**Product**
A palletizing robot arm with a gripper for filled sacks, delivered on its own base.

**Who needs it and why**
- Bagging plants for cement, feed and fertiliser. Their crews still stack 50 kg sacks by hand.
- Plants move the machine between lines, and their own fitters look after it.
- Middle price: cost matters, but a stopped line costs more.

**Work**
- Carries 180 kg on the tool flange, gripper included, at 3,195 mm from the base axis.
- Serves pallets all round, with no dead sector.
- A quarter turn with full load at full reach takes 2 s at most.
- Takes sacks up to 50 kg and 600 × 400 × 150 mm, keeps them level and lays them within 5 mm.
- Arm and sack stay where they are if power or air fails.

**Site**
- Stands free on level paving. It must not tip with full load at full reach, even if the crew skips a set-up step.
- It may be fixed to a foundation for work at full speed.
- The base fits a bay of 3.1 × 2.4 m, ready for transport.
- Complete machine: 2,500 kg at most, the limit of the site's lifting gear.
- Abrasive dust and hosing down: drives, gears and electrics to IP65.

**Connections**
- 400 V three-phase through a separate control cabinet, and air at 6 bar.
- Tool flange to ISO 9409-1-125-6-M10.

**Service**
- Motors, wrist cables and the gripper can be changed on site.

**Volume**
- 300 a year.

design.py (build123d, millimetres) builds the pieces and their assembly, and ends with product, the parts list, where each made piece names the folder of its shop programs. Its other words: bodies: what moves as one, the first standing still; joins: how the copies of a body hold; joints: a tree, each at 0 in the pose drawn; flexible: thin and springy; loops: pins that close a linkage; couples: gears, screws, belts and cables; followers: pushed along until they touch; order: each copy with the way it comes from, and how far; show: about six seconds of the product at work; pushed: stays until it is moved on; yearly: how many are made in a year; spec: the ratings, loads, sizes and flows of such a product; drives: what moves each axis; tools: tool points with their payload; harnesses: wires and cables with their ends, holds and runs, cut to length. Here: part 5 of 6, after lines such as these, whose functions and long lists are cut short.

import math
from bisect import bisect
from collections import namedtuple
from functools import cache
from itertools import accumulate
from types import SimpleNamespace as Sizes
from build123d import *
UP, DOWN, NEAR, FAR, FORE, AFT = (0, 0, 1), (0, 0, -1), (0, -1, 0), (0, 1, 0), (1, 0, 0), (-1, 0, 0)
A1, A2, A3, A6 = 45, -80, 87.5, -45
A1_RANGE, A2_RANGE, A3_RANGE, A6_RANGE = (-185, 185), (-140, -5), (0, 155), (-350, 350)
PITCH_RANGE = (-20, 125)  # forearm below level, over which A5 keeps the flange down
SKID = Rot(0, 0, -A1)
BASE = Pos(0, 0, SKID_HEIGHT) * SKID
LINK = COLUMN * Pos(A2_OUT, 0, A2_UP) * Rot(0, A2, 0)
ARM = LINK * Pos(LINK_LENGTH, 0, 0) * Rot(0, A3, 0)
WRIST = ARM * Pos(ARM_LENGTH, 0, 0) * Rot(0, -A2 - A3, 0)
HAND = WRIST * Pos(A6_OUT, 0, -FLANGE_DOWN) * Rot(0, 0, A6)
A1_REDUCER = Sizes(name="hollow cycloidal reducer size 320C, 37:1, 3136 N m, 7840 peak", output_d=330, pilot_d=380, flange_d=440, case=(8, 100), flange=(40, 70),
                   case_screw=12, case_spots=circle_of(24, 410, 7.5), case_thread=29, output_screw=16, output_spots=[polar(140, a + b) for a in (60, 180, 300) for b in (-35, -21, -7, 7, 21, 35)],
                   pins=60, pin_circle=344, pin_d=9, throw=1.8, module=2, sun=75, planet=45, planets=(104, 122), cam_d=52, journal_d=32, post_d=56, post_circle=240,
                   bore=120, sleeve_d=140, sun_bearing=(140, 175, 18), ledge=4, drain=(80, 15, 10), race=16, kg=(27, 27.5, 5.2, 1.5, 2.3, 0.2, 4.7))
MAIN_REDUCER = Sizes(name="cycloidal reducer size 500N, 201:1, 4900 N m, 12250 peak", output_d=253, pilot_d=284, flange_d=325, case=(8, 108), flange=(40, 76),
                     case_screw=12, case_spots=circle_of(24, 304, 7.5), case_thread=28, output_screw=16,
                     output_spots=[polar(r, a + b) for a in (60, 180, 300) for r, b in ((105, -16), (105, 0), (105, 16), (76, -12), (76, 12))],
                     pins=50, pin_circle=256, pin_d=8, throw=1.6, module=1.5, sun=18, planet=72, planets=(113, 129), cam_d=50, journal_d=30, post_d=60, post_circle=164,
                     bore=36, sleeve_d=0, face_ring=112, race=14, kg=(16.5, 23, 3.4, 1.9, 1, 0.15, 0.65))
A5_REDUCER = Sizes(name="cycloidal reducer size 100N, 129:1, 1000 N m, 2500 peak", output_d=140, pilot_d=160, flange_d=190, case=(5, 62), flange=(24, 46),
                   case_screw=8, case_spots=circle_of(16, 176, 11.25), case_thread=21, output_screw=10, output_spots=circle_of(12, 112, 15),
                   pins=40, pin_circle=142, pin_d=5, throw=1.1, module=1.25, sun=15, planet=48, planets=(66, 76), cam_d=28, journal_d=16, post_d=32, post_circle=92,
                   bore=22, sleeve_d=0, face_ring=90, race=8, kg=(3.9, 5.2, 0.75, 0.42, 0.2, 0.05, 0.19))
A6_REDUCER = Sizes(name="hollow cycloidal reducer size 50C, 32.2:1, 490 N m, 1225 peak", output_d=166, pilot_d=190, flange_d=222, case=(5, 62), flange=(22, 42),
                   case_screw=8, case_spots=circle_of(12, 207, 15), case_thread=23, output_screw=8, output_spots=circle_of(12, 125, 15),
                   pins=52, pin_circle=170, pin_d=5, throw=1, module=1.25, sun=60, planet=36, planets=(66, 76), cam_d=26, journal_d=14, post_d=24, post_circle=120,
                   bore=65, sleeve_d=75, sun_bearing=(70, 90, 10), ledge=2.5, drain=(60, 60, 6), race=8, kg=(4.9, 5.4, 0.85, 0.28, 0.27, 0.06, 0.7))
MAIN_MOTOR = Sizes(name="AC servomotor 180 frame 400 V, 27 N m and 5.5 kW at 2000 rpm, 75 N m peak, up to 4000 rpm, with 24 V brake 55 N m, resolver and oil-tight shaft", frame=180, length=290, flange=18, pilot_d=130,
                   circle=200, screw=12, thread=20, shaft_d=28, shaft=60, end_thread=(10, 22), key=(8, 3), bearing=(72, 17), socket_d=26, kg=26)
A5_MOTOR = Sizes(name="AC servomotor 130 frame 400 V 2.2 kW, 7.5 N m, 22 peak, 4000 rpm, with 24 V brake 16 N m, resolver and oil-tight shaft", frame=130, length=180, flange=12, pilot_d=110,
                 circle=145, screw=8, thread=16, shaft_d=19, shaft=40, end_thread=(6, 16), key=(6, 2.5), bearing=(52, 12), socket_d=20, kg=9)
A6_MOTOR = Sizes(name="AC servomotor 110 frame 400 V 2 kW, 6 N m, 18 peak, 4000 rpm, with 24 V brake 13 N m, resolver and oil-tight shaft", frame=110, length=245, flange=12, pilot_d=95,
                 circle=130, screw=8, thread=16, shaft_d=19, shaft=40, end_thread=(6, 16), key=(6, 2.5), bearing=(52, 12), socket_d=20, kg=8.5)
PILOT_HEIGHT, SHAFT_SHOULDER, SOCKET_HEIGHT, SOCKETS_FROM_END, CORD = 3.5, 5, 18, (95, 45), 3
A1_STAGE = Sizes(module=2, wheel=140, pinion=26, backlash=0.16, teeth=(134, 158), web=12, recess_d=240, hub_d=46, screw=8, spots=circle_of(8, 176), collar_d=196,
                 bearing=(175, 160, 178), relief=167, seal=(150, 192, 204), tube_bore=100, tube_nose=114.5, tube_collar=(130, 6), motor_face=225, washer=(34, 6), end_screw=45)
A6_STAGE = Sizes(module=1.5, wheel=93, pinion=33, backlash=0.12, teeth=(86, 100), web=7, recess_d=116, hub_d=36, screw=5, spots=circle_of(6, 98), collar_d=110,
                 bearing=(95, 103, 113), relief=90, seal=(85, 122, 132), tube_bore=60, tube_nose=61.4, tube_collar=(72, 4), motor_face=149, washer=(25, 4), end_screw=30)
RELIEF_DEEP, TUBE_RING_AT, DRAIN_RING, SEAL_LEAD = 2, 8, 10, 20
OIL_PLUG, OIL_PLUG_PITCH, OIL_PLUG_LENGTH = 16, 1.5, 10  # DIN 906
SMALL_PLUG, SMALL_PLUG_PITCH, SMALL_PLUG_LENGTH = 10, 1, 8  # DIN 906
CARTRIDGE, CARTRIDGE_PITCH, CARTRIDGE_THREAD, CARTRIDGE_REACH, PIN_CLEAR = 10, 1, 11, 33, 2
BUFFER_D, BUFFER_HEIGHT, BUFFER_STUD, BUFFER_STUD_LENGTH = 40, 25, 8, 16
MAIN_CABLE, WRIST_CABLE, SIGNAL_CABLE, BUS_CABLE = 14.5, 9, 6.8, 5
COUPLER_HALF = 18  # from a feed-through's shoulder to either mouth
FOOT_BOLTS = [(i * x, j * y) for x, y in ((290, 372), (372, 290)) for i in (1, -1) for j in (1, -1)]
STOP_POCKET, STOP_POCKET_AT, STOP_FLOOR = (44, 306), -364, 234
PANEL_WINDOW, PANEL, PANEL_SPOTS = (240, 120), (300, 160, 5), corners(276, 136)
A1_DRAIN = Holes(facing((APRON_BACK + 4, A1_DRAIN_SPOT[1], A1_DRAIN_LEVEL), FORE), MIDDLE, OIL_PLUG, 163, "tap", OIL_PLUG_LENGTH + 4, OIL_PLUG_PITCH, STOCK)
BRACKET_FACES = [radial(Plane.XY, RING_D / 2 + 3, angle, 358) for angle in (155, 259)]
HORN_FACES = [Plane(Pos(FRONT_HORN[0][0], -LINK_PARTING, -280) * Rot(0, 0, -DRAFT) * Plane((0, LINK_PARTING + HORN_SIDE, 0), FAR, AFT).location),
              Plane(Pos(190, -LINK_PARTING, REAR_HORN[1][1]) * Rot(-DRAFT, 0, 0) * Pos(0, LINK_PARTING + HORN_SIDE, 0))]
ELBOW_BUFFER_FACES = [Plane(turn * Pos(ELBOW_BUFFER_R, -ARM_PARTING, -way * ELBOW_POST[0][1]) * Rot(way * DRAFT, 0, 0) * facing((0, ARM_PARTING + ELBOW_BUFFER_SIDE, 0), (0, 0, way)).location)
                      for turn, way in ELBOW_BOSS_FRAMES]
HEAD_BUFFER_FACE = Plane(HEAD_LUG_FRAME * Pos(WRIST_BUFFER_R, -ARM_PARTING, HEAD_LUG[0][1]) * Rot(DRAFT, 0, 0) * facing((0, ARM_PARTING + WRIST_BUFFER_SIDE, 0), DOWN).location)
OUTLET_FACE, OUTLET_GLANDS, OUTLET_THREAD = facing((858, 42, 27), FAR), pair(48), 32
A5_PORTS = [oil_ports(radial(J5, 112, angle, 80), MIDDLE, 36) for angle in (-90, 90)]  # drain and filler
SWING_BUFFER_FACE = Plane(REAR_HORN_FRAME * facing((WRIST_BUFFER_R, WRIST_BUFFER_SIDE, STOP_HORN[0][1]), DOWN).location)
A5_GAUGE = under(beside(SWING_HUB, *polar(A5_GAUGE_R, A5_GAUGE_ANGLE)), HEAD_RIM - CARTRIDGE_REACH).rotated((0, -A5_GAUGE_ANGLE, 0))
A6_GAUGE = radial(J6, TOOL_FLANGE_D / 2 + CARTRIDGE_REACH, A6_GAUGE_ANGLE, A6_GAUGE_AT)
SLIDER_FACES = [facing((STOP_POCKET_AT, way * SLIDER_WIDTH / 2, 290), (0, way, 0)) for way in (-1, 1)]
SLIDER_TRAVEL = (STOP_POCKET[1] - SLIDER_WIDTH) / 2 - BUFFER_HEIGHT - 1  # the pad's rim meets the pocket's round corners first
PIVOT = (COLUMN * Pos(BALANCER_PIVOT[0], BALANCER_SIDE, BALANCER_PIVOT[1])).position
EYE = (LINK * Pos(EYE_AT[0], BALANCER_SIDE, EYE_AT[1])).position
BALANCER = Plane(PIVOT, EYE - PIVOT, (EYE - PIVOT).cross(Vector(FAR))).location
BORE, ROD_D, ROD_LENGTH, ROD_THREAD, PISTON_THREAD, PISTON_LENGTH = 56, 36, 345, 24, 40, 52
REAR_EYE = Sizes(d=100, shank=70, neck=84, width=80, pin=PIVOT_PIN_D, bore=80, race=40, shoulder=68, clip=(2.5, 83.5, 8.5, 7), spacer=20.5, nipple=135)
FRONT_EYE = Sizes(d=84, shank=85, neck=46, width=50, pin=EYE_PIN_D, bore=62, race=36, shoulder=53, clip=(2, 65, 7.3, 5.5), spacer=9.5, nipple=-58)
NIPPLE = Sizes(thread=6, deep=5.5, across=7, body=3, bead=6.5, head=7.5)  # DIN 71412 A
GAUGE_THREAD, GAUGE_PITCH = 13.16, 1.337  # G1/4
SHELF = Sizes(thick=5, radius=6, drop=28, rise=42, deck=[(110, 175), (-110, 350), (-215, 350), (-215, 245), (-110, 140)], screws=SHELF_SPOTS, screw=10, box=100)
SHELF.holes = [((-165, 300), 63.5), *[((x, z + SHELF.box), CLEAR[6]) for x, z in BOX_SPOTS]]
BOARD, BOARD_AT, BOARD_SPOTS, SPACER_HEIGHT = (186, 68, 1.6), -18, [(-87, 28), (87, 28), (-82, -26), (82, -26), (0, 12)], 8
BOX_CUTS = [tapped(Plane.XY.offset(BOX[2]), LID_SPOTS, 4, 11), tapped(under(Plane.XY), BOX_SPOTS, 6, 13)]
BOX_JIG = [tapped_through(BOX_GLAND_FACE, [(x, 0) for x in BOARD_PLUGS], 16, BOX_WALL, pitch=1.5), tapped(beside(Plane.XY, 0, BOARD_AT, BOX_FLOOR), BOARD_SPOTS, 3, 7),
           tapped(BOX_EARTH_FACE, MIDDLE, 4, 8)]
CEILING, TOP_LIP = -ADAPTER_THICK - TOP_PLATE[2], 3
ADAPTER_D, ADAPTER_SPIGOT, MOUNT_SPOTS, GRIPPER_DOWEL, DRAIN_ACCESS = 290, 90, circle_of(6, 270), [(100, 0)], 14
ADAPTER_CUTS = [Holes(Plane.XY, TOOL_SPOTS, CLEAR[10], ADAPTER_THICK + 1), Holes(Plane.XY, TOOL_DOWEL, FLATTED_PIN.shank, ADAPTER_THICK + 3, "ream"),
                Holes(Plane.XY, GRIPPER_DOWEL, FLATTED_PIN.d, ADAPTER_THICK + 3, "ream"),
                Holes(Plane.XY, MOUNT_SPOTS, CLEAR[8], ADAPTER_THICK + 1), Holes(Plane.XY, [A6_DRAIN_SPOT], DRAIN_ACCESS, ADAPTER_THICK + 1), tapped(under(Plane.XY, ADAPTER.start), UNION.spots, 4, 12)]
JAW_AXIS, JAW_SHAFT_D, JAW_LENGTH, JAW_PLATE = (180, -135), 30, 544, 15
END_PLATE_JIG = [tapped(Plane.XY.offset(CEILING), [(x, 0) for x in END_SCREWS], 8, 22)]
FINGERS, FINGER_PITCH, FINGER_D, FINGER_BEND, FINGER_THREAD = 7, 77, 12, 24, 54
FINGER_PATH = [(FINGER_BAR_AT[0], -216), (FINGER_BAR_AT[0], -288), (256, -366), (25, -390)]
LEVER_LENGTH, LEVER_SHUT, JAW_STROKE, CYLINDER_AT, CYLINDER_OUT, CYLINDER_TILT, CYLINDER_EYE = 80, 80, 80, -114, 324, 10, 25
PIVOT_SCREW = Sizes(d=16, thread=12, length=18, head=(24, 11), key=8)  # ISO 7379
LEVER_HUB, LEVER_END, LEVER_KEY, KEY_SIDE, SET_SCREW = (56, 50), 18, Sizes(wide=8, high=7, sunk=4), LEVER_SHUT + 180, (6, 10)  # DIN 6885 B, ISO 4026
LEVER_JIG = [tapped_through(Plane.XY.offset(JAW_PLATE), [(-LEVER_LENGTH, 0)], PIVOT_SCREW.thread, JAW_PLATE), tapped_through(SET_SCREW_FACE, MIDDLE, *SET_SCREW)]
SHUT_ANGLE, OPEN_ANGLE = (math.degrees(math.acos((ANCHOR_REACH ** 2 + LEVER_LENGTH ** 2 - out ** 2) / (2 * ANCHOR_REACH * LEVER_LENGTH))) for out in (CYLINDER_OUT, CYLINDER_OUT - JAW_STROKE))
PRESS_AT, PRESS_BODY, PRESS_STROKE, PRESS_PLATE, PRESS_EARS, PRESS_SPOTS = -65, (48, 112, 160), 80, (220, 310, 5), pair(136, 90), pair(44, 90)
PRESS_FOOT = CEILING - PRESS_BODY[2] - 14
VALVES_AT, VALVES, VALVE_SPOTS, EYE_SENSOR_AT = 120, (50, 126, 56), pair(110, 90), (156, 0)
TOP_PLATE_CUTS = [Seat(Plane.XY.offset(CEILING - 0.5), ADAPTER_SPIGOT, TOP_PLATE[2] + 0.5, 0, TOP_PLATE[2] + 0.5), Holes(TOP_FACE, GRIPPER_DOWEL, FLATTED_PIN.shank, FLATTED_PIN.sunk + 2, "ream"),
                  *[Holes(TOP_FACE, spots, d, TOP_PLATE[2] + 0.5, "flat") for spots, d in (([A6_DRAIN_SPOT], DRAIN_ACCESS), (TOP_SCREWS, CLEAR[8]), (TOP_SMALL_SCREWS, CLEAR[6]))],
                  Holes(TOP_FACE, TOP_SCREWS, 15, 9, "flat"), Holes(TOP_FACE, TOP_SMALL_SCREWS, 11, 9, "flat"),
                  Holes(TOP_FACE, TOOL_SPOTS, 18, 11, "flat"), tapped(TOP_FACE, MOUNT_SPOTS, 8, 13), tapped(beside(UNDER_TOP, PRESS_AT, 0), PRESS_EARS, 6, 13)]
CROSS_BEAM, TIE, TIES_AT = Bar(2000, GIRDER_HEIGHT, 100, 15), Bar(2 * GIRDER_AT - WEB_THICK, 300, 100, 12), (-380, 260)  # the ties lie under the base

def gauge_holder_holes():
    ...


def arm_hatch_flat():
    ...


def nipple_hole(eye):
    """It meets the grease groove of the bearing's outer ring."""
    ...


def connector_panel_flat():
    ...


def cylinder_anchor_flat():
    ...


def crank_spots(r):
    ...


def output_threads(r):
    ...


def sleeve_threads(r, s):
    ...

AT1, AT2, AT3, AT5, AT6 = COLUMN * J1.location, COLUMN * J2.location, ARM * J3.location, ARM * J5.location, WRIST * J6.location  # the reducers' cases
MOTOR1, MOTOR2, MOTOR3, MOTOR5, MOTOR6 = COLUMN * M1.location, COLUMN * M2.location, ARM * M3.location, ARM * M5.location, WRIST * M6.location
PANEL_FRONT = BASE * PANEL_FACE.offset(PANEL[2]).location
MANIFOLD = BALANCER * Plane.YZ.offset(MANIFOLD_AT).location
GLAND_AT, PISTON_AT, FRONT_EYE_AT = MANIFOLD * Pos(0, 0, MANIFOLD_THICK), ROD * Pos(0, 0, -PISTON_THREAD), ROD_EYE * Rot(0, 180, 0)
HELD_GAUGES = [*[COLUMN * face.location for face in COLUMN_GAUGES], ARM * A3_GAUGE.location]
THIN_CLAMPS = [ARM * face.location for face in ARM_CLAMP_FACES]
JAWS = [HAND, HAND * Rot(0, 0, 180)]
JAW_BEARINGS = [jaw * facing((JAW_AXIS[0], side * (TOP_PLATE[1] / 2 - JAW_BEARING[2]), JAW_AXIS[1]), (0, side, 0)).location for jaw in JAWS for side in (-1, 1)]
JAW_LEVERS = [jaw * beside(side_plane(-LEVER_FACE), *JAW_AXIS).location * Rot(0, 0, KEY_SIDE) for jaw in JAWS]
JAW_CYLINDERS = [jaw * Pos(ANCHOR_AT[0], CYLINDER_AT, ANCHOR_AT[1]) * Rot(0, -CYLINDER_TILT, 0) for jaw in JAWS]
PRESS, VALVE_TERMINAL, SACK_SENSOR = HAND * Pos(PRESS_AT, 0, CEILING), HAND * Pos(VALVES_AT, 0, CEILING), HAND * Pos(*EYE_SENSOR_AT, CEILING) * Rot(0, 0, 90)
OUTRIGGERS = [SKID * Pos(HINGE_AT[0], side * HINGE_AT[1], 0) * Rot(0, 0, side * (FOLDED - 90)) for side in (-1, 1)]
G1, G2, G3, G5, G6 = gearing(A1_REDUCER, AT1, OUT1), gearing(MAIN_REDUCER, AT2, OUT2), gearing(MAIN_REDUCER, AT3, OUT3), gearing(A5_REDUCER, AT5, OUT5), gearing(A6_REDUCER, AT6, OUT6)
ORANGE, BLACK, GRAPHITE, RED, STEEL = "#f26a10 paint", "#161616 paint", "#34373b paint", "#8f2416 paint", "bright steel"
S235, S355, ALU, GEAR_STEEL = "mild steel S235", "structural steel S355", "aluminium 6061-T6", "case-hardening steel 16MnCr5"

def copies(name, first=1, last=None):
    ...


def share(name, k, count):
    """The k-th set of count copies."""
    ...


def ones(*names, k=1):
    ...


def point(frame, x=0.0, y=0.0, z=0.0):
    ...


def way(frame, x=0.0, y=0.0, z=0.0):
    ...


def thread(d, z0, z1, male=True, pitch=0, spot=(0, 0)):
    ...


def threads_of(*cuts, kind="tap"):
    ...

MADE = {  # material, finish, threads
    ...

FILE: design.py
    "Connector panel": (S235, "zinc steel", threads_of(*connector_panel_flat()[1])),
    "Hose bracket": (S235, BLACK, []),
    "Converter shelf": (S235, BLACK, []),
    "Wrist bracket": (S235, BLACK, []),
    "Converter box": ("aluminium A356", BLACK, threads_of(*BOX_CUTS, *BOX_JIG)),
    "Converter board": ("FR4", "green", []),
    "Lid gasket": ("foam", "black rubber", []),  # closed-cell EPDM
    "Converter lid": ("aluminium 5052-H32", BLACK, []),
    "Arm hatch": ("aluminium 5052-H32", ORANGE, threads_of(*arm_hatch_flat()[1])),
    "Gripper adapter": (ALU, "anodised aluminium", threads_of(*ADAPTER_CUTS)),
    "Top plate": (ALU, "anodised aluminium", threads_of(*TOP_PLATE_CUTS)),
    "End plate": (ALU, "anodised aluminium", threads_of(*END_PLATE_JIG)),
    "Jaw shaft": ("alloy steel 42CrMo4", "blackened steel", []),
    "Jaw lever": ("steel C45", GRAPHITE, threads_of(*LEVER_JIG)),
    "Cylinder anchor": (S235, GRAPHITE, threads_of(*cylinder_anchor_flat()[1])),
    "Finger": ("alloy steel 42CrMo4", RED, [thread(FINGER_D, FINGER_PATH[0][1] - FINGER_THREAD, FINGER_PATH[0][1], spot=(FINGER_PATH[0][0], 0))]),
    "Press plate": ("aluminium 5052-H32", "anodised aluminium", []),
    "Gauge holder": (S235, ORANGE, threads_of(*gauge_holder_holes())),
    **{name: (S355, "blackened steel", []) for name in ("A1 pinion washer", "A6 pinion washer", "Rear spacer", "Eye spacer")},
    **{name: (S235, BLACK, []) for name in ("Elbow bracket", "Union stay")},
    "Plug hatch": ("aluminium 5052-H32", ORANGE, []),
    "Pin head": (S235, "#8a8d90 paint", []),
    "Guard tab": (S355, GRAPHITE, []),
    **{name: (S235, BLACK, []) for name in ("Rear flange", "Rear web")},
}
# Cap screws are class 10.9, and 12.9 at the iron links' reducers. Every thread but the jacks' and the earth studs' is set with anaerobic locker,
# the piston and the rod eye too; it also seals the oil plugs and the two A1 motor screws whose holes reach the gear chamber.
STANDARD = {
    "ISO4762 M3x6": ["Board screw"], "ISO4762 M4x10": ["Connector screw"], "ISO4762 M4x16": ["Lid screw", "Union screw"], "ISO4762 M5x12": ["A6 gear screw"], "ISO4762 M6x12": ["Clip screw"], "ISO4762 M6x25": ["A5 sun screw"],
    "ISO4762 M6x16": ["Panel screw", "Box screw", "Hatch screw", "Plug hatch screw", "Stay screw"], "ISO4762 M6x20": ["Press cylinder screw", "Valve screw", "Holder screw"], "ISO4762 M6x30": ["A6 pinion screw"],
    "ISO7380 M8x16": ["Press plate screw"], "ISO7380 M8x20": ["Mount screw", "Tab screw"], "ISO4762 M8x16": ["End clamp screw"],
    "ISO4762 M8x20": ["Stop cover screw", "A6 output screw", "A1 gear screw", "Rear cap screw", "Wrist bracket screw"], "ISO4762 M8x25": ["Wrist cover screw", "A5 motor screw", "A6 motor screw", "Clamp screw"],
    "ISO4762 M8x30": ["Frame screw"], "ISO4762 M8x40": ["A5 case screw", "A6 case screw"], "ISO4762 M10x20": ["Keeper screw"], "ISO4762 M10x25": ["Bracket screw", "Elbow bracket screw", "Tool screw"],
    "ISO4762 M10x35": ["Gland screw"], "ISO4762 M10x60": ["A5 output screw"], "ISO4762 M10x45": ["Main sun screw", "A1 pinion screw"], "ISO4762 M12x35": ["Main motor screw"], "ISO4762 M12x55": ["A1 case screw"],
    "ISO4762 M12x60": ["Main case screw"], "ISO4762 M16x60": ["A1 output screw"], "ISO4762 M16x65": ["Main output screw"],
    "ISO4017 M24x200": ["Jack screw"], "ISO4017 M24x65": ["Foot bolt"], "ISO4017 M12x30": ["Lock screw"], "ISO4017 M8x25": ["Earth bolt"],
    "ISO7089 M8": ["Tab washer"], "ISO4026 M6x10": ["Lever set screw"], "ISO4762 M4x8": ["Box earth screw"],
    "ISO4035 M24": ["Jack nut"], "ISO4032 M12": ["Finger nut"], "ISO4032 M8": ["Clamp nut", "Earth nut"],
    f"ORING {BORE - 5}x{CORD}": ["Gland O-ring"], f"ORING {ROD_D - 1}x{CORD}": ["Piston O-ring"], f"ORING {DRAIN_RING}x{CORD}": ["Drain O-ring"],
}
UNITS = {  # as sold, material, finish, grams, threads
    "Buffer": ("polyurethane stop buffer 40 x 25, stud M8", "polyurethane", "#efe9d8 plastic", 45, [thread(BUFFER_STUD, 0, -BUFFER_STUD_LENGTH)]),
    "Gauge cartridge": ("mastering gauge cartridge M10x1 with feeler and cap", "steel", "zinc steel", 28, [thread(CARTRIDGE, 0, -CARTRIDGE_THREAD, pitch=CARTRIDGE_PITCH)]),
    "Oil plug": ("taper screw plug DIN906 M16x1.5, magnetic", "steel", "zinc steel", 13, [thread(OIL_PLUG, 0, -OIL_PLUG_LENGTH, pitch=OIL_PLUG_PITCH)]),
    "A6 drain plug": ("taper screw plug DIN906 M10x1, magnetic", "steel", "zinc steel", 4, [thread(SMALL_PLUG, 0, -SMALL_PLUG_LENGTH, pitch=SMALL_PLUG_PITCH)]),
    "Breather": ("breather filter M10x1, sintered bronze, 10 micron", "brass", "brass", 7, [thread(SMALL_PLUG, 0, -6, pitch=SMALL_PLUG_PITCH)]),
    "Rupture plug": ("rupture disc plug M16x1.5, 330 bar", "steel", "brass", 13, [thread(OIL_PLUG, 0, -OIL_PLUG_LENGTH, pitch=OIL_PLUG_PITCH)]),
    "Rod seal": ("hydraulic rod seal 36 x 46 x 7, polyurethane u-cup, 400 bar", "TPU", "blue", 4, []),
    "Piston seal": ("hydraulic piston seal 46 x 56 x 7, polyurethane u-cup, 400 bar", "TPU", "blue", 5, []),
    "Rod wiper": ("hydraulic rod wiper 36 x 44 x 5, polyurethane", "TPU", "blue", 3, []),
    "Rod guide tape": ("guide tape 9.7 x 1.5, bronze-filled PTFE, scarf-cut for a rod of 36", "PTFE", "#6b4a2e plastic", 5, []),
    "Piston guide tape": ("guide tape 9.7 x 1.5, bronze-filled PTFE, scarf-cut for a bore of 56", "PTFE", "#6b4a2e plastic", 8, []),
    "Rod boot": ("rubber bellows with cuffs of 56 and 36, 60 to 260 long", "rubber NBR", "black rubber", 110, []),
    "Large boot clip": ("stepless ear clamp 62 x 7", "stainless steel", STEEL, 7, []),
    "Small boot clip": ("stepless ear clamp 42 x 7", "stainless steel", STEEL, 5, []),
    "Large bonded seal": ("bonded seal M18, 18.7 x 26 x 1.5, nitrile, 400 bar", "steel", "zinc steel", 2.2, []),
    "Small bonded seal": ("bonded seal G1/4, 13.7 x 20.6 x 2, nitrile, 400 bar", "steel", "zinc steel", 2.2, []),
    "Accumulator": ("hydraulic diaphragm accumulator 0.75 litre, 330 bar, nitrogen at 150 bar, M18x1.5", "steel", BLACK, 4000, [thread(18, 0, -14, pitch=1.5)]),
    "Pressure gauge": ("back-entry pressure gauge 63, 0 to 400 bar, G1/4", "stainless steel", "#f2f2ee paint", 210, [thread(GAUGE_THREAD, 0, -13, pitch=GAUGE_PITCH)]),
    "Filling valve": ("hydraulic filling coupling G1/4 with cap, 400 bar", "steel", "#e6e2a8 paint", 60, [thread(GAUGE_THREAD, 0, -13, pitch=GAUGE_PITCH)]),
    **{f"{end} bearing {part}": (f"sealed double-row cylindrical roller bearing NNF 50{eye.pin // 5:02}, {eye.pin} x {eye.bore} x {eye.race}, {rating}", "bearing steel 100Cr6", STEEL, grams * fraction, [])
       for end, eye, rating, grams in (("Rear", REAR_EYE, "C 108 kN, C0 160 kN", 750), ("Eye", FRONT_EYE, "C 70 kN, C0 98 kN", 480)) for part, fraction in (("outer", 0.65), ("inner", 0.35))},
    "Rear circlip": ("bore circlip DIN 472 80 x 2.5, groove 83.5 x 2.65", "spring steel", "blackened spring steel", 24, []),
    "Eye circlip": ("bore circlip DIN 472 62 x 2, groove 65 x 2.15", "spring steel", "blackened spring steel", 12, []),
    "Grease nipple": ("grease nipple M6, DIN 71412 A, straight", "zinc steel", "zinc steel", 3.1, [thread(NIPPLE.thread, 0, -NIPPLE.deep)]),
    "A5 output washer": ("heavy washer DIN 7349 10.5 x 25 x 4, hardened to 300 HV", "steel", "zinc steel", 12.4, []),
    **{name: ("locating pin DIN 6321 C 10 x 10, flatted, tapered nose", "steel", STEEL, 6, []) for name in ("A5 dowel", "Tool dowel")},
    "Lever key": ("parallel key DIN 6885 B 8 x 7 x 50", "steel C45", STEEL, 22, []),
    "Foot pin": ("locating pin DIN 6321 B 20 x 15, round, tapered nose", "steel", STEEL, 48, []),
    "Diamond pin": ("locating pin DIN 6321 C 20 x 15, flatted, tapered nose", "steel", STEEL, 38, []),
    "Jack foot": ("levelling foot 60 with M24 socket", "steel", "zinc steel", 200, [thread(24, 22, 2, False)]),
    "Motor connector": ("modular heavy-duty bulkhead connector size 24, 16 crimp contacts of 40 A and 20 of 16 A, 500 V", "aluminium", "grey paint", 400, []),
    "Signal connector": ("M23 panel connector, 12 contacts, thread M20x1.5", "brass", "nickel", 60, [thread(20, 0, -PANEL[2] - 10, pitch=1.5)]),
    "Air inlet": ("push-in bulkhead fitting M16x1.5, 8 mm tube, 10 bar", "brass", "nickel", 35, [thread(16, 0, -PANEL[2] - 10, pitch=1.5)]),
    "Base clamp": ("hinged conduit clamp on a tall foot, size 48", "PA6", "black plastic", 170, []),
    "Twin clamp": ("hinged twin conduit clamp, sizes 36 and 48", "PA6", "black plastic", 170, []),
    "Side clamp": ("hinged conduit clamp, size 36", "PA6", "black plastic", 100, []),
    "End clamp": ("hinged conduit end clamp, size 29, insert M8", "PA6", "black plastic", 65, [thread(8, 0, 13, False)]),
    "Forearm insert": ("split reducing insert for conduit clamps, size 36 to 29", "PA6", "black plastic", 11, []),
    "Conduit fitting": ("swivel conduit fitting, size 48, M63x1.5", "PA6", "black plastic", 90, [thread(63, 0, -SHELF.thick - 12, pitch=1.5)]),  # the conduit turns freely in it
    "Fitting nut": ("lock nut M63x1.5", "PA6", "black plastic", 16, [thread(63, 0, 8, False, 1.5)]),
    "Cable clip": ("twin cable clip 9 and 7, hole M6", "PA6", "black plastic", 8, []),
    **{name: (f"EMC cable gland M16x1.5 for {span} mm, contact spring all round the screen, IP68", "brass", "nickel", 30, [thread(16, 0, -8, pitch=1.5)])
       for name, span in (("Signal gland", "5 to 9"), ("Data gland", "3 to 7"))},
    **{name: (f"split cable gland M32x1.5 for {d:g} mm, IP66", "PA6", "black plastic", 30, [thread(OUTLET_THREAD, 0, -12, pitch=1.5)]) for name, d in (("Power gland", WRIST_CABLE), ("Resolver gland", SIGNAL_CABLE))},
    **{name: (f"M17 feed-through coupler, {contacts}, thread M20x1.5", "brass", "nickel", 45, [thread(20, 0, -COUPLER_HALF, pitch=1.5)])
       for name, contacts in (("Power coupler", "6 contacts of 14 A, 630 V"), ("Signal coupler", "8 contacts"))},
    **{name: ("rotary union with slip ring, one air passage of 8 for 10 bar, eight tracks of 2 A, M12 sockets", "aluminium", finish, grams, [])
       for name, finish, grams in (("Union rotor", "anodised aluminium", 750), ("Union stator", BLACK, 650))},
    "Board spacer": ("hexagon standoff M3 x 8, male and female", "brass", "nickel", 2, [thread(3, 0, -6), thread(3, SPACER_HEIGHT, 1.5, False)]),
    "Core plug": ("rubber plug with retaining bead for a hole of 50", "rubber NBR", "black rubber", 28, []),
    **{f"Jaw bearing {part}": ("sealed deep-groove ball bearing 6006-2RS, 30 x 55 x 13, C 13.8 kN, C0 8.3 kN", "bearing steel 100Cr6", STEEL, grams, []) for part, grams in (("outer", 70), ("inner", 50))},
    "Shim ring": ("shim ring DIN 988 30 x 42 x 2", "steel", STEEL, 10, []),  # picked from 1.7 to 2.3 to suit the welded jaw
    **{name: ("ISO 21287 air cylinder 80 x 80 with eyes, piloted check valves, flow controls and two 24 V switches, 3016 N at 6 bar", material, finish, grams, [])
       for name, material, finish, grams in (("Jaw cylinder", "aluminium", "anodised aluminium", 1900), ("Jaw cylinder rod", "steel", "chrome", 850))},
    "Shoulder screw": ("shoulder screw 16 x 25, M12, ISO 7379, 12.9", "steel", "blackened steel", 90, [thread(PIVOT_SCREW.thread, 0, -PIVOT_SCREW.length)]),
    "Cross pin": ("slotted spring pin ISO 8752 8 x 50, heavy duty, 42.76 kN", "spring steel", "oiled spring steel", 11, []),
    "Press cylinder": ("guided air cylinder 32 x 80, 483 N at 6 bar", "aluminium", "anodised aluminium", 1700, []),
    "Press slide": ("guided air cylinder 32 x 80, 483 N at 6 bar", "steel", "chrome", 900, [thread(8, PRESS_FOOT - CEILING, -PRESS_BODY[2] - 2, False, spot=spot) for spot in PRESS_SPOTS]),
    "Valve terminal": ("CANopen valve terminal, three 5/3 double-solenoid valves with exhaust centre and a 3/2 dump valve, 24 V 1 W, separate valve supply, five sensor inputs", "aluminium", "#23307e paint", 780, [thread(6, 0, -12, False, spot=spot) for spot in VALVE_SPOTS]),
    "Sack sensor": ("diffuse optical sensor 24 V, background suppressed past 250 mm, M8 socket, brass insert M6", "ABS", "#23307e plastic", 40, [thread(6, 0, -12, False)]),
}

for size, r, m, s in (("A1", A1_REDUCER, None, A1_STAGE), ("Main", MAIN_REDUCER, MAIN_MOTOR, None), ("A5", A5_REDUCER, A5_MOTOR, None), ("A6", A6_REDUCER, A6_MOTOR, A6_STAGE)):
    case, carrier, disc, crank, bearing, seal, sun = (1000 * kg for kg in r.kg)
    STANDARD[f"ORING {r.pilot_d - 5}x{CORD}"] = [f"{size} case O-ring"]
    UNITS |= {f"{size} reducer case": (r.name, "steel", "blackened steel", case, []), f"{size} reducer carrier": (r.name, "steel", STEEL, carrier, threads_of(output_threads(r), kind="flat")),
              f"{size} front disc": (r.name, "steel", STEEL, disc, []), f"{size} rear disc": (r.name, "steel", STEEL, disc, []), f"{size} crank": (r.name, "steel", STEEL, crank, []),
              f"{size} output bearing": (r.name, "steel", "chrome", bearing, []), f"{size} output seal": (r.name, "rubber FKM", "#5a3a28 rubber", seal, []),
              f"{size} sun gear": (r.name, "steel", STEEL, sun, threads_of(sleeve_threads(r, s), kind="flat") if s else [])}
    if m:
        STANDARD[f"ORING {m.pilot_d + 3}x{CORD}"] = [f"{size} motor O-ring"]
        shaft_end = thread(m.end_thread[0], -m.shaft, m.end_thread[1] - m.shaft, False)
        UNITS |= {f"{size} motor {part}": (m.name, material, finish, round(1000 * m.kg * fraction), [shaft_end] * (part == "rotor")) for part, material, finish, fraction in
                  (("housing", "aluminium", "#34353d paint", 0.24), ("stator", "electrical steel and copper", "copper", 0.4), ("rotor", "steel", STEEL, 0.21),
                   ("bearing", "steel", "chrome", 0.0125), ("brake", "steel", "zinc steel", 0.115), ("resolver", "electrical steel and copper", "copper", 0.01),
                   ("seal", "rubber FKM", "#5a3a28 rubber", 0.0003))}
    if s:
        bore, (outside, z0, z1) = r.sleeve_d, s.bearing
        UNITS |= {f"{size} gear bearing {part}": (f"thin-section ball bearing 618{bore // 5}, {bore} x {outside} x {z1 - z0}", "bearing steel 100Cr6", "chrome", {140: 450, 75: 75}[bore], []) for part in ("inner", "outer")}
        UNITS |= {f"{size} sun bearing {part}": (r.name, "bearing steel 100Cr6", "chrome", {140: 450, 70: 70}[r.sun_bearing[0]], []) for part in ("inner", "outer")}
        STANDARD[f"ORING {r.bore - 1}x{CORD}"] = [f"{size} tube O-ring"]
        UNITS[f"{size} tube seal"] = (f"radial shaft seal {r.bore} x {s.seal[0]} x {s.seal[2] - s.seal[1]}, FKM", "rubber FKM", "#5a3a28 rubber", r.bore // 2, [])
    else:
        STANDARD[f"ORING {r.face_ring}x{CORD}"] = [f"{size} face O-ring"]

# One record for each axis: its reducer and motor as (size, copy), the bodies that hold the case and the carrier, and its ratings at the joint.
AXES = [
    Sizes(name="A1", r=A1_REDUCER, g=G1, stage=A1_STAGE, reducer=("A1", 1), motor=("Main", 1), place=AT1, shaft=MOTOR1, case="column", carrier="base", moves="column", axis=UP,
          range=[a - A1 for a in A1_RANGE], rated=3100, peak=7800, speed=105),
    Sizes(name="A2", r=MAIN_REDUCER, g=G2, stage=None, reducer=("Main", 1), motor=("Main", 2), place=AT2, shaft=MOTOR2, case="column", carrier="link arm", moves="link arm", axis=FAR,
          range=[a - A2 for a in A2_RANGE], rated=4600, peak=12250, speed=107),
    Sizes(name="A3", r=MAIN_REDUCER, g=G3, stage=None, reducer=("Main", 2), motor=("Main", 3), place=AT3, shaft=MOTOR3, case="forearm", carrier="link arm", moves="forearm", axis=FAR,
          range=[a - A3 for a in A3_RANGE], rated=4600, peak=12250, speed=114),
    Sizes(name="A5", r=A5_REDUCER, g=G5, stage=None, reducer=("A5", 1), motor=("A5", 1), place=AT5, shaft=MOTOR5, case="forearm", carrier="wrist", moves="wrist", axis=FAR,
          range=[A2 + A3 - a for a in PITCH_RANGE[::-1]], rated=820, peak=2400, speed=173),
    Sizes(name="A6", r=A6_REDUCER, g=G6, stage=A6_STAGE, reducer=("A6", 1), motor=("A6", 1), place=AT6, shaft=MOTOR6, case="wrist", carrier="hand", moves="hand", axis=UP,
          range=[a - A6 for a in A6_RANGE], rated=450, peak=1225, speed=242),
]

A5_WASHERS = copies("A5 output washer", 1, len(A5_REDUCER.output_spots))

bodies = {
    "base": ["Base frame-1"],
    "column": [*ones("Rotating column", "Rear pin", "Rear bearing inner", "Rear cap", "Converter shelf", "Conduit fitting", "Fitting nut", "Converter box", "Converter board", "Lid gasket", "Converter lid", "Data gland", "Box earth screw"),
               *copies("Gauge holder", 1, 2), *copies("Holder screw", 1, 4), *copies("Gauge cartridge", 1, 2), *copies("Oil plug", 1, 4), *copies("Rear spacer", 1, 2), *copies("Rear cap screw", 1, 2),
               *copies("Hose bracket", 1, 2), *copies("Bracket screw", 1, 6), *copies("Twin clamp", 1, 2), *copies("Clamp screw", 3, 6), *copies("Clamp nut", 1, 4),
               *copies("Box screw", 1, 4), *copies("Board spacer", 1, 5), *copies("Board screw", 1, 5), *copies("Lid screw", 1, 4), *copies("Signal gland", 1, 5)],
    "link arm": [*ones("Link arm", "Eye pin", "Eye bearing inner", "Eye spacer", "Keeper plate"), "Earth bolt-2", "Earth nut-3", *copies("Buffer", 3, 4), *copies("Oil plug", 5, 6),
                 *copies("Keeper screw", 1, 2), *copies("Twin clamp", 3, 4), *copies("Clamp screw", 7, 10)],
    "forearm": [*ones("Forearm", "Core plug", "Wrist cover", "Elbow bracket", "Forearm insert", "Arm hatch", "Plug hatch", "Power gland", "Resolver gland"), "Twin clamp-5", "Gauge holder-3", "Gauge cartridge-3",
                *copies("Holder screw", 5, 6), *copies("Wrist cover screw", 1, 3), *copies("Buffer", 5, 7), *copies("Oil plug", 7, 8), *copies("Oil plug", 15, 16), *copies("Elbow bracket screw", 1, 2),
                *copies("Side clamp", 1, 2), *copies("Clamp screw", 11, 16), *copies("Clamp nut", 5, 6), *copies("Hatch screw", 1, 4), *copies("Plug hatch screw", 1, 4),
                *copies("Power coupler", 1, 2), *copies("Signal coupler", 1, 2)],
    "wrist": [*ones("Swing frame", "A5 dowel", "Wrist bracket", "End clamp", "End clamp screw", "Cable clip", "Clip screw", "Union stator", "Union stay"), "Buffer-8", *copies("Stay screw", 1, 2),
              *copies("Gauge cartridge", 4, 5), *copies("Oil plug", 9, 12), *copies("Wrist bracket screw", 1, 2), *A5_WASHERS],
    "hand": [*ones("Tool flange", "A6 drain plug", "Gripper adapter", "Union rotor", "Top plate", "Press cylinder", "Valve terminal", "Sack sensor"), *copies("Tool dowel", 1, 2), *copies("Tool screw", 1, 6),
             *copies("Union screw", 1, 4), *copies("Mount screw", 1, 6), *copies("End plate", 1, 2), *copies("Frame screw", 1, 12), *copies("Jaw bearing outer", 1, 4), *copies("Cylinder anchor", 1, 2),
             "Shoulder screw-1", "Shoulder screw-3", *copies("Press cylinder screw", 1, 2), *copies("Valve screw", 1, 3)],
    "drag stop": ["Stop slider-1", *copies("Buffer", 1, 2)],
    "balancer": [*ones("Rear eye", "Rear bearing outer", "Rear circlip", "Grease nipple", "Balancer barrel", "Breather", "Manifold", "Pressure gauge", "Filling valve", "Rupture plug"), "Oil plug-13",
                 *ones("Rod gland", "Gland O-ring", "Rod seal", "Rod wiper", "Rod boot", "Large boot clip", "Small boot clip"), *copies("Rod guide tape", 1, 2), *copies("Gland screw", 1, 4),
                 *copies("Accumulator", 1, 2), *copies("Large bonded seal", 1, 2), *copies("Small bonded seal", 1, 2)],
    "balancer rod": [*ones("Piston rod", "Piston", "Piston seal", "Piston guide tape", "Piston O-ring", "Rod eye", "Eye bearing outer", "Eye circlip"), "Grease nipple-2"],
    "press": [*ones("Press slide", "Press plate"), *copies("Press plate screw", 1, 2)],
}


def hinge(name, base, at_point, axis, moves=None, **more):
    return {"name": name, "type": "hinge", "on": base, "moves": moves or name, "at": at_point, "axis": list(axis), **more}


def slide(name, base, at_point, axis, travel):
    return {"name": name, "type": "slide", "on": base, "moves": name, "at": at_point, "axis": list(axis), "range": travel}


def put(names, source=None, travel=0):
    return {"put": [names] if isinstance(names, str) else names, **({"from": list(source), "travel": travel} if source else {})}


def group(name, *steps):
    return {"group": name, "steps": list(steps)}


joints, couples, drives, joins, loops = [], [], [], [], []
for a in AXES:
    (size, k), (frame, n), r, s = a.reducer, a.motor, a.r, a.stage
    inward, outward = way(a.place, z=1), way(a.place, z=-1)
    sense = round(Vector(a.axis).dot(Vector(inward))) * (1 if a.moves == a.carrier else -1)  # turns of the carrier in its case for one of the joint
    case, carrier, front_disc, rear_disc, sun, seal, case_ring = ones(*[f"{size} {part}" for part in ("reducer case", "reducer carrier", "front disc", "rear disc", "sun gear", "output seal", "case O-ring")], k=k)
    housing, stator, brake, resolver, shaft_seal, rotor, motor_ring = ones(*[f"{frame} motor {part}" for part in ("housing", "stator", "brake", "resolver", "seal", "rotor", "O-ring")], k=n)
    cranks, races, motor = share(f"{size} crank", k, 3), share(f"{size} output bearing", k, 2), [housing, stator, brake, resolver, shaft_seal, *share(f"{frame} motor bearing", n, 2)]
    case_screws, motor_screws = share(f"{size} case screw", k, len(r.case_spots)), share(f"{frame} motor screw", n, 4)
    output_screws, sun_body = share(f"{size} output screw", k, len(r.output_spots)), f"{a.name} centre gear" if s else f"{a.name} rotor"
    bodies[a.case] += [case, seal, case_ring, *races, *case_screws, *motor, motor_ring, *motor_screws]
    bodies[a.carrier] += [carrier, *output_screws]
    bodies[f"{a.name} rotor"] = [rotor]
    bodies.setdefault(sun_body, []).append(sun)
    joints += [hinge(a.name, a.carrier if a.moves == a.case else a.case, point(a.place), a.axis, a.moves, range=a.range), hinge(f"{a.name} rotor", a.case, point(a.shaft), inward)]
    drives.append({"joint": a.name, "by": [stator, rotor], "rated": a.rated, "peak": a.peak, "speed": a.speed, "brake": True})
    for number, (crank, place) in enumerate(zip(cranks, a.g.cranks), 1):
        bodies[f"{a.name} crank {number}"] = [crank]
        joints.append(hinge(f"{a.name} crank {number}", a.carrier, point(place, z=r.flange[1]), inward))
    for name, disc, place in zip(("front disc", "rear disc"), (front_disc, rear_disc), a.g.discs):
        bodies[f"{a.name} {name}"] = [disc]
        # A disc only orbits: it turns back on its eccentric as far as the crank turns, and no further than the axis's range takes it.
        joints.append(hinge(f"{a.name} {name}", f"{a.name} crank 1", point(place, *crank_spots(r)[0]), inward, range=sorted(sense * r.pins * end for end in a.range)))
    # The reducer's members as (joint, copy, turns for one of the axis), and the pairs that engage.
    output, input_gear = (a.name, case if a.moves == a.case else carrier, 1), (sun_body, sun, sense * (1 + r.pins * r.planet / r.sun))
    first, second, third = ((f"{a.name} crank {number}", crank, -sense * r.pins) for number, crank in enumerate(cranks, 1))
    front, rear = (f"{a.name} front disc", front_disc, sense * r.pins), (f"{a.name} rear disc", rear_disc, sense * r.pins)
    train = [(front, output), (first, front)] if a.moves == a.case else [(first, output), (front, first)]
    couples += [{"follows": led[0], "drive": lead[0], "ratio": led[2] / lead[2], "between": [led[1], lead[1]], "unit": True}
                for led, lead in (*train, (rear, first), (second, front), (third, front), (input_gear, first))]
    sun_inner, sun_outer = ones(f"{size} sun bearing inner", f"{size} sun bearing outer")
    unit, before = [put([case, carrier, front_disc, rear_disc, *cranks, *races, seal, *[sun_inner, sun_outer] * bool(s)]), put(case_ring, inward, 120)], []
    a.fit_motor = [put([*motor, rotor]), put(motor_ring, outward, 80)]
    if s:
        wheel, pinion_copy, inner, outer, tube, lip = ones(*[f"{size} {part}" for part in ("centre gear", "pinion", "gear bearing inner", "gear bearing outer", "cable tube", "tube seal")])
        washer, end_screw, tube_ring = ones(*[f"{size} {part}" for part in ("pinion washer", "pinion screw", "tube O-ring")])
        gear_screws, drain_ring = copies(f"{size} gear screw", 1, len(s.spots)), f"Drain O-ring-{1 + (s is A6_STAGE)}"
        bodies[sun_body] += [wheel, inner, sun_inner, *gear_screws]
        bodies[f"{a.name} rotor"] += [pinion_copy, washer, end_screw]
        bodies[a.case] += [outer, lip]
        bodies[a.carrier] += [sun_outer, tube, tube_ring, drain_ring]
        joints.append(hinge(sun_body, a.case, point(a.place, z=s.bearing[1]), inward))
        couples.append({"follows": f"{a.name} rotor", "drive": sun_body, "ratio": -s.wheel / s.pinion, "between": [pinion_copy, wheel]})
        joins += [[tube, carrier, "press"], [inner, sun, "press"], [lip, bodies[a.case][0], "press"]]  # the bearing is pressed on by its inner ring, and its outer ring slides into the casting
        unit += [put([tube_ring, drain_ring], outward, 30), put(tube, outward, 250),
                 group(sun_body, put(sun), put(wheel, inward, 100), put(gear_screws, inward, 60), put([inner, outer], inward, 80)), put(f"@{sun_body}", inward, 150)]
        before = [put(lip, outward, 200)]
        a.fit_motor += [put(pinion_copy, outward, 80), put(washer, outward, 30), put(end_screw, outward, 60)]
    else:
        sun_screw, face_ring = ones(f"{size} sun screw", f"{size} face O-ring", k=k)
        bodies[sun_body].append(sun_screw)
        bodies[a.carrier].append(face_ring)
        a.fit_motor += [put(sun, outward, 80), put(sun_screw, outward, 60)]
    a.fit_reducer = [*before, group(f"{a.name} reducer", *unit), put(f"@{a.name} reducer", outward, 260), put(case_screws, outward, 120)]
    a.fit_motor = [group(f"{a.name} motor", *a.fit_motor), put(f"@{a.name} motor", inward, 260), put(motor_screws, inward, 320)]
    a.bolt_output = put(output_screws, outward, 260)

joints += [hinge("balancer", "column", list(PIVOT), FAR, range=[-11, 16]), slide("balancer rod", "balancer", point(MANIFOLD), way(BALANCER, x=1), [-6, 182]),
           slide("drag stop", "base", point(BASE, STOP_POCKET_AT, 0, 290), way(BASE, y=1), [-SLIDER_TRAVEL, SLIDER_TRAVEL]), slide("press", "hand", point(PRESS, z=-100), DOWN, [0, PRESS_STROKE])]
loops.append({"between": ["balancer rod", "link arm"], "at": list(EYE), "axis": FAR})
drives.append({"joint": "press", "by": ["Press cylinder-1", "Press slide-1"], "rated": 340, "peak": 483, "speed": 200})
joins += [["Rear eye-1", "Balancer barrel-1", "weld"], ["Manifold-1", "Balancer barrel-1", "weld"], ["Rear pin-1", "Rotating column-1", "press"], ["Rod boot-1", "Rod gland-1", "press"],
          ["Large boot clip-1", "Rod boot-1", "clamp"], ["Small boot clip-1", "Rod boot-1", "clamp"], ["Rear bearing outer-1", "Rear eye-1", "press"], ["Eye bearing outer-1", "Rod eye-1", "press"],
          ["Forearm insert-1", "Side clamp-2", "clamp"],
          ["Core plug-1", "Forearm-1", "press"], ["Tool dowel-1", "Gripper adapter-1", "press"], ["Tool dowel-2", "Top plate-1", "press"],
          ["A5 dowel-1", "Swing frame-1", "press"], ["Foot pin-1", "Foot pad-1", "press"], ["Diamond pin-1", "Foot pad-3", "press"],
          *[[f"Foot pad-{k}", f"Top flange-{2 - (k > 2)}", "weld"] for k in range(1, 5)], *[[flange, "Rear web-1", "weld"] for flange in copies("Rear flange", 1, 2)]]

fit_girders, fit_outriggers, fit_cylinders, fit_jaws = [], [], [], []
for k, side, rig, jaw, cylinder in zip((1, 2), (-1, 1), OUTRIGGERS, JAWS, JAW_CYLINDERS):
    # The skid, the outriggers and the jaws are MAG welded with fillet seams; where the girders' flanges butt on the rear beam's, the seams are ground out to a V first.
    bottom, web, top, pin, post, chord, knee, rafter, brace, block, jack = ones("Bottom flange", "Girder web", "Top flange", "Hinge pin", "Outrigger post", "Bottom chord", "Knee", "Top chord", "Brace", "Jack block", "Jack screw", k=k)
    knuckles, locks, lugs, head = share("Knuckle", k, 2), share("Lock screw", k, 2), share("Hinge lug", k, 2), f"Pin head-{k}"
    shaft, lever, bar, anchor, barrel, rod = ones("Jaw shaft", "Jaw lever", "Finger bar", "Cylinder anchor", "Jaw cylinder", "Jaw cylinder rod", k=k)
    arms, guards, pins, pivots, fingers, nuts, shims = (share(name, k, count) for name, count in
                                                        (("Jaw arm", 2), ("Jaw guard", 2), ("Cross pin", 2), ("Shoulder screw", 2), ("Finger", FINGERS), ("Finger nut", 2 * FINGERS), ("Shim ring", 2)))
    key, set_screw = ones("Lever key", "Lever set screw", k=k)
    tabs, tab_washers, tab_screws = share("Guard tab", k, 2), share("Tab washer", k, 4), share("Tab screw", k, 4)
    seams = {web: [bottom, top, *copies("Tie", 1, len(TIES_AT))], "Cross beam-1": [bottom, web, top, *lugs], head: [pin, lugs[1]], post: [*knuckles, chord, knee, brace], rafter: [knee, brace, block], chord: [block],
             "Rear web-1": [web], "Rear flange-1": [bottom], "Rear flange-2": [top], bar: arms, guards[0]: tabs[:1], guards[1]: tabs[1:]}
    joins += [[other, piece, "weld"] for piece, others in seams.items() for other in others]
    joins += [*[[p, hub, "press"] for p, hub in zip(pins, arms)],
              *[[race, f"End plate-{end}", "press"] for race, end in zip(share("Jaw bearing outer", k, 2), (k, 3 - k))],
              *[[race, shaft, "glue"] for race in share("Jaw bearing inner", k, 2)]]  # retaining compound
    bodies |= {f"outrigger {k}": [post, *knuckles, *locks, chord, knee, rafter, brace, block, jack, *ones("Jack nut", "Jack foot", k=k)], f"jaw cylinder {k}": [barrel], f"jaw rod {k}": [rod],
               f"jaw {k}": [shaft, lever, key, set_screw, bar, *arms, *guards, *tabs, *tab_washers, *tab_screws, *pins, pivots[1], *fingers, *nuts, *shims, *share("Jaw bearing inner", k, 2)]}
    joints += [hinge(f"outrigger {k}", "base", point(rig, z=200), (0, 0, side), range=[0, 195], holds_by=[locks[1], pin]),
               hinge(f"jaw {k}", "hand", point(jaw, JAW_AXIS[0], 0, JAW_AXIS[1]), way(jaw, y=-1), range=[0, round(SHUT_ANGLE - OPEN_ANGLE, 2)]),
               hinge(f"jaw cylinder {k}", "hand", point(cylinder), way(jaw, y=-1), range=[-4, 1]), slide(f"jaw rod {k}", f"jaw cylinder {k}", point(cylinder, x=160), way(cylinder, x=-1), [0, JAW_STROKE])]
    loops.append({"between": [f"jaw rod {k}", f"jaw {k}"], "at": point(cylinder, x=CYLINDER_OUT), "axis": way(jaw, y=1)})
    drives.append({"joint": f"jaw rod {k}", "by": [barrel, rod], "rated": 2110, "peak": 3016, "speed": 200})
    fit_girders += [group(f"girder {k}", put(bottom), put(web, UP, 50), put(top, UP, 50), put(share("Foot pad", 3 - k, 2), UP, 50)), put(f"@girder {k}", way(SKID, y=side), 200)]
    fit_outriggers += [put(lugs, way(SKID, x=1), 200),
                       group(f"outrigger {k}", put(post), put(knuckles, way(rig, x=-1), 50), put([chord, knee, brace], way(rig, x=1), 50), put(rafter, way(rig, 1, 0, 1), 80), put(block, way(rig, x=1), 50), put(f"Jack nut-{k}", UP, 30), put(jack, UP, 220),
                             put(f"Jack foot-{k}", DOWN, 30)),
                       put(f"@outrigger {k}", way(SKID, x=1), 200), put(pin, UP, 420), put(head, UP, 30), put(locks, way(rig, x=-1), 40)]
    fit_cylinders += [group(f"jaw cylinder {k}", put([barrel, rod]), put([anchor, lever], way(jaw, y=1), 50), put(pivots, way(jaw, y=-1), 50)), put(f"@jaw cylinder {k}", DOWN, 250), put(share("Frame screw", 4 + k, 2), UP, 60)]
    fit_fingers = [step for finger, nut in zip(fingers, nuts) for step in (group(finger.lower(), put(finger), put(nut, UP, 60)), put(f"@{finger.lower()}", DOWN, 200))]
    outward, key_side = way(jaw, x=1), way(JAW_LEVERS[k - 1], x=1)
    fit_guards = [step for guard, tab in zip(guards, tabs) for step in (group(guard.lower(), put(guard), put(tab, outward, 60)), put(f"@{guard.lower()}", outward, 80))]
    fit_jaws += [group(f"jaw {k}", put(bar), put(arms, UP, 50), *fit_guards, put(tab_washers, outward, 20), put(tab_screws, outward, 40), *fit_fingers, put(nuts[FINGERS:], UP, 150)),
                 put(shims, DOWN, 150), put(f"@jaw {k}", DOWN, 200), put(shaft, way(jaw, y=-1), 450), put(pins, outward, 120),
                 put(key) | {"path": [[(LEVER_HUB[1] + 1) * v for v in way(jaw, y=1)], [30 * v for v in key_side]]}, put(set_screw, key_side, 20)]

AXIS1, AXIS2, AXIS3, AXIS5, AXIS6 = AXES
ALONG, BACK, PANEL_OUT = way(BALANCER, x=1), way(BALANCER, x=-1), way(PANEL_FRONT, z=1)


def screw_in(name, first, frame, faces, travel=40):
    return [put(f"{name}-{k}", way(frame * face.location, z=1), travel) for k, face in enumerate(faces, first)]


def fit_gauge(k):
    out = way(HELD_GAUGES[k - 1], z=1)
    return [put(f"Gauge holder-{k}", out, 20), put([*share("Holder screw", k, 2), f"Gauge cartridge-{k}"], out, 35)]


def fit_bearing(end, nipple, eye, frame):
    return [put(ones(f"{end} bearing outer", f"{end} bearing inner"), FAR, 70), put(f"{end} circlip-1", FAR, 30), put(f"{end} spacer-1", FAR, 30),
            *screw_in("Grease nipple", nipple, frame, [nipple_hole(eye).face], 20)]


order = [
    *fit_girders[:2], put(copies("Tie", 1, len(TIES_AT)), way(SKID, y=1), 200), *fit_girders[2:], put("Cross beam-1", way(SKID, x=1), 100),
    group("rear beam", put("Rear flange-1"), put("Rear web-1", UP, 50), put("Rear flange-2", UP, 50)), put("@rear beam", way(SKID, x=-1), 200), *fit_outriggers, put(ones("Foot pin", "Diamond pin"), UP, 50),
    group("foot", put("Rotating column-1"), *AXIS1.fit_reducer, put("Base frame-1", DOWN, 200), AXIS1.bolt_output, put("Base clamp-1", DOWN, 200), put(copies("Clamp screw", 1, 2), DOWN, 200),
          put(copies("Earth nut", 4, 5), DOWN, 200), put(copies("Earth bolt", 3, 4), DOWN, 200)),
    put("@foot", UP, 200), *[put(bolt, UP, 110) for bolt in copies("Foot bolt", 1, len(FOOT_BOLTS))], *screw_in("Oil plug", 14, BASE, [A1_DRAIN.face]),
    group("drag stop", put("Stop slider-1"), *screw_in("Buffer", 1, BASE, SLIDER_FACES)), put("@drag stop", UP, 120), put("Stop cover-1", UP, 30), put(copies("Stop cover screw", 1, 4), UP, 40),
    *[step for k, face in enumerate(BRACKET_FACES, 1) for step in (put(f"Hose bracket-{k}", UP, 70), put(share("Bracket screw", k, 2), face.z_dir, 40))],
    put(copies("Oil plug", 1, 2), UP, 30), put(copies("Oil plug", 3, 4), FAR, 30), *fit_gauge(1),
    *AXIS1.fit_motor, *AXIS2.fit_reducer, *AXIS2.fit_motor,
    group("link arm", put("Link arm-1"), *screw_in("Buffer", 3, LINK, HORN_FACES), put(copies("Oil plug", 5, 6), NEAR, 30), put(copies("Main face O-ring", 1, 2), FAR, 30),
          put("Earth nut-3", NEAR, 20), put("Earth bolt-2", NEAR, 40)),
    put("@link arm", NEAR, 200), AXIS2.bolt_output, *fit_gauge(2),
    group("forearm", put("Forearm-1"), *AXIS3.fit_reducer, *AXIS3.fit_motor, *AXIS5.fit_reducer, *AXIS5.fit_motor, put(copies("Oil plug", 7, 8), FAR, 30),
          *screw_in("Buffer", 5, ARM, [*ELBOW_BUFFER_FACES, HEAD_BUFFER_FACE]), *screw_in("Oil plug", 15, ARM, [port.face for port in A5_PORTS]), put("Core plug-1", way(ARM, x=-1), 20)),
    put("@forearm", FAR, 200), AXIS3.bolt_output, *fit_gauge(3),
    group("wrist", put("Swing frame-1"), put("A5 dowel-1", NEAR, 30), *AXIS6.fit_reducer, put("Tool flange-1", DOWN, 50),
          AXIS6.bolt_output, *AXIS6.fit_motor, put(copies("Oil plug", 9, 10), FAR, 30), put(copies("Oil plug", 11, 12), UP, 30),
          put("A6 drain plug-1", DOWN, 20), *screw_in("Gauge cartridge", 4, WRIST, [A5_GAUGE, A6_GAUGE]), *screw_in("Buffer", 8, WRIST, [SWING_BUFFER_FACE]), put("A5 face O-ring-1", NEAR, 30)),
    put("@wrist", FAR, 400), put(A5_WASHERS, FAR, 40), AXIS5.bolt_output,
    group("balancer", put("Balancer barrel-1"), put("Rear eye-1", BACK, 50), put("Manifold-1", ALONG, 50), *fit_bearing("Rear", 1, REAR_EYE, BALANCER), put("Rear spacer-2", NEAR, 30),
          group("piston", put("Piston-1"), put("Piston O-ring-1", ALONG, 20), put(ones("Piston seal", "Piston guide tape"), BACK, 60), put("Piston rod-1", ALONG, 60)), put("@piston", ALONG, 320),
          group("gland", put("Rod gland-1"), put(ones("Gland O-ring", "Rod guide tape"), BACK, 30), put(["Rod seal-1", "Rod guide tape-2", "Rod wiper-1"], ALONG, 45)),
          put("@gland", ALONG, 200), put(copies("Gland screw", 1, 4), ALONG, 60),
          group("boot", put("Rod boot-1"), put("Large boot clip-1", BACK, 20), put("Small boot clip-1", ALONG, 20)), put("@boot", ALONG, 150),
          group("rod eye", put("Rod eye-1"), *fit_bearing("Eye", 2, FRONT_EYE, FRONT_EYE_AT)), put("@rod eye", ALONG, 60),
          put(copies("Large bonded seal", 1, 2), BACK, 20), put(copies("Accumulator", 1, 2), BACK, 30), put(copies("Small bonded seal", 1, 2), NEAR, 20), put(ones("Pressure gauge", "Filling valve"), NEAR, 40),
          put("Oil plug-13", way(BALANCER, z=1), 30), put(ones("Rupture plug", "Breather"), way(BALANCER, z=-1), 30)),
    put("Rear pin-1", NEAR, 180), put("@balancer", NEAR, 200) | {"turn": {"at": list(PIVOT), "axis": FAR, "angle": 10}}, put("Rear cap-1", NEAR, 30), put(copies("Rear cap screw", 1, 2), NEAR, 40),
    put("Eye pin-1", NEAR, 180), put("Keeper plate-1", NEAR, 40), put(copies("Keeper screw", 1, 2), NEAR, 40),
    put("Converter shelf-1", FAR, 40), put(copies("Bracket screw", 5, 6), FAR, 40), put("Conduit fitting-1", UP, 40), put("Fitting nut-1", DOWN, 30),
    put("Converter box-1", UP, 60), put(copies("Box screw", 1, 4), DOWN, 40), put(copies("Board spacer", 1, 5), UP, 60), put("Converter board-1", UP, 60), put(copies("Board screw", 1, 5), UP, 60),
    put([*copies("Signal gland", 1, 5), *ones("Data gland", "Box earth screw")], FAR, 30), put(copies("Twin clamp", 1, 2), UP, 30), put(copies("Clamp screw", 3, 6), UP, 40), put(copies("Clamp nut", 1, 4), DOWN, 20),
    put([*copies("Twin clamp", 3, 4), *copies("Side clamp", 1, 2), "Wrist bracket-1"], NEAR, 30), put([*copies("Clamp screw", 7, 10), *copies("Clamp screw", 13, 16), *copies("Wrist bracket screw", 1, 2)], NEAR, 40),
    put("Forearm insert-1", way(THIN_CLAMPS[1], x=1), 30), put("End clamp-1", UP, 30), put("End clamp screw-1", DOWN, 30),
    group("elbow bracket", put("Elbow bracket-1"), put("Twin clamp-5", way(ARM, z=1), 30), put(copies("Clamp screw", 11, 12), way(ARM, z=1), 40), put(copies("Clamp nut", 5, 6), way(ARM, z=-1), 20)),
    put("@elbow bracket", NEAR, 80), put(copies("Elbow bracket screw", 1, 2), NEAR, 40), put("Cable clip-1", FAR, 30), put("Clip screw-1", FAR, 30),
    group("hatch", put("Arm hatch-1"), put([*copies("Power coupler", 1, 2), *copies("Signal coupler", 1, 2)], FAR, 30)), put("@hatch", FAR, 30),
    put(ones("Power gland", "Resolver gland", "Plug hatch"), FAR, 30), put([*copies("Hatch screw", 1, 4), *copies("Plug hatch screw", 1, 4)], FAR, 30),
    group("adapter", put("Gripper adapter-1"), put("Tool dowel-1", UP, 30)), put("@adapter", DOWN, 50), put(copies("Tool screw", 1, 6), DOWN, 60),
    put(ones("Union rotor", "Union stator"), DOWN, 230), put(copies("Union screw", 1, 4), DOWN, 40), put("Union stay-1", NEAR, 30), put(copies("Stay screw", 1, 2), UP, 30),
    group("panel", put("Connector panel-1"), put([*ones("Motor connector", "Air inlet"), *copies("Signal connector", 1, 2)], PANEL_OUT, 40), put(copies("Connector screw", 1, 4), PANEL_OUT, 40),
          put("Earth bolt-1", way(PANEL_FRONT, z=-1), 40), put("Earth nut-1", PANEL_OUT, 30), put("Earth nut-2", PANEL_OUT, 30)),
    put("@panel", PANEL_OUT, 60), put(copies("Panel screw", 1, 4), PANEL_OUT, 40),
    group("gripper", put("Top plate-1"), put("Tool dowel-2", UP, 30), put(copies("End plate", 1, 2), DOWN, 50), put(copies("Frame screw", 1, 8), UP, 60),
          *[put(ones("Jaw bearing outer", "Jaw bearing inner", k=k), way(place, z=1), 40) for k, place in enumerate(JAW_BEARINGS, 1)],
          put(ones("Press cylinder", "Press slide"), DOWN, 200), put(copies("Press cylinder screw", 1, 2), DOWN, 40), put(ones("Valve terminal", "Sack sensor"), DOWN, 200), put(copies("Valve screw", 1, 3), UP, 40),
          *fit_cylinders, put("Press plate-1", DOWN, 40), put(copies("Press plate screw", 1, 2), DOWN, 30), *fit_jaws),
    put("@gripper", DOWN, 60), *[put(f"Mount screw-{k}") | {"path": [[0, 0, 25], [250 * v for v in way(HAND, *spot)]]} for k, spot in enumerate(MOUNT_SPOTS, 1)],
    put("Lid gasket-1", UP, 30), put("Converter lid-1", UP, 30), put(copies("Lid screw", 1, 4), UP, 30), put("Wrist cover-1", NEAR, 15), put(copies("Wrist cover screw", 1, 3), NEAR, 40),
]

# ================================================================ wiring
# The cabinet, with the servo drives, the brake outputs and the stop circuit that cuts them, stands apart; its cables end at the connector panel.
# Rails: 400 V from one drive for each motor (19 A, 52 at peak, for A1 to A3; 5 A, 15 at peak, for A5 and A6); 24 V for the brakes (1 A each); 24 V for the converter board (0.2 A),
# which makes 5 V and 3.3 V; 24 V for the gripper's valves and sensors (0.3 A); air at 6 bar.
# Each motor and its brake hang on one six-core cable from the motor connector; each resolver and temperature sensor on one eight-core cable from the converter board.
# The screens of these and of the data cable end all round in the converter box's glands, and in the plugs' metal shells at the other end.
# The valve terminal is a CANopen node; its coils have a supply of their own, which the stop circuit cuts.
# Those of A5 and A6 part at four couplers in the arm hatch, so that each wrist cable is made on the bench and changed by itself.
# The base casting, the panel and the link arm have earth studs with leads of 6 mm2, and the converter box has a lead of its own. The skid is bonded by the foot bolts,
# over bare pads and soles; the column, the forearm and the wrist are earthed through their motors' cables.
RESOLVER_PLUGS, DATA_NETS = ["A6", "A5", "A3", "A2", "A1", None], ["+24V", "GND", "TX+", "TX-", "RX+", "RX-"]
TOOL_NETS = ["TOOL 24V", "TOOL 0V", "VALVE 24V", "VALVE 0V", "CAN H", "CAN L"]
AIR_LINE = {"kind": "PU hose 8x6", "d": 8}
WITH_PANEL = {"after": "@panel"}  # the base clamp is shut once the panel is on, so that the lines can be drawn out to be connected
COLOURS = ["white", "brown", "green", "yellow", "grey", "pink", "blue", "red"]


def resolver_nets(axis):
    return ["EXC+", "EXC-", f"{axis}_SIN+", f"{axis}_SIN-", f"{axis}_COS+", f"{axis}_COS-", f"{axis}_TEMP", "GND"]


def signal_cable(start, end, nets):
    return {"kind": "8x0.25 screened twisted-pair robot cable", "d": SIGNAL_CABLE, "from": start, "to": end, "cores": [[net, str(k), str(k), colour, 0.3] for k, (net, colour) in enumerate(zip(nets, COLOURS), 1)]}


def bus_cable(start, end, nets):
    return signal_cable(start, end, nets) | {"kind": "6x0.14 screened twisted-pair robot cable", "d": BUS_CABLE}
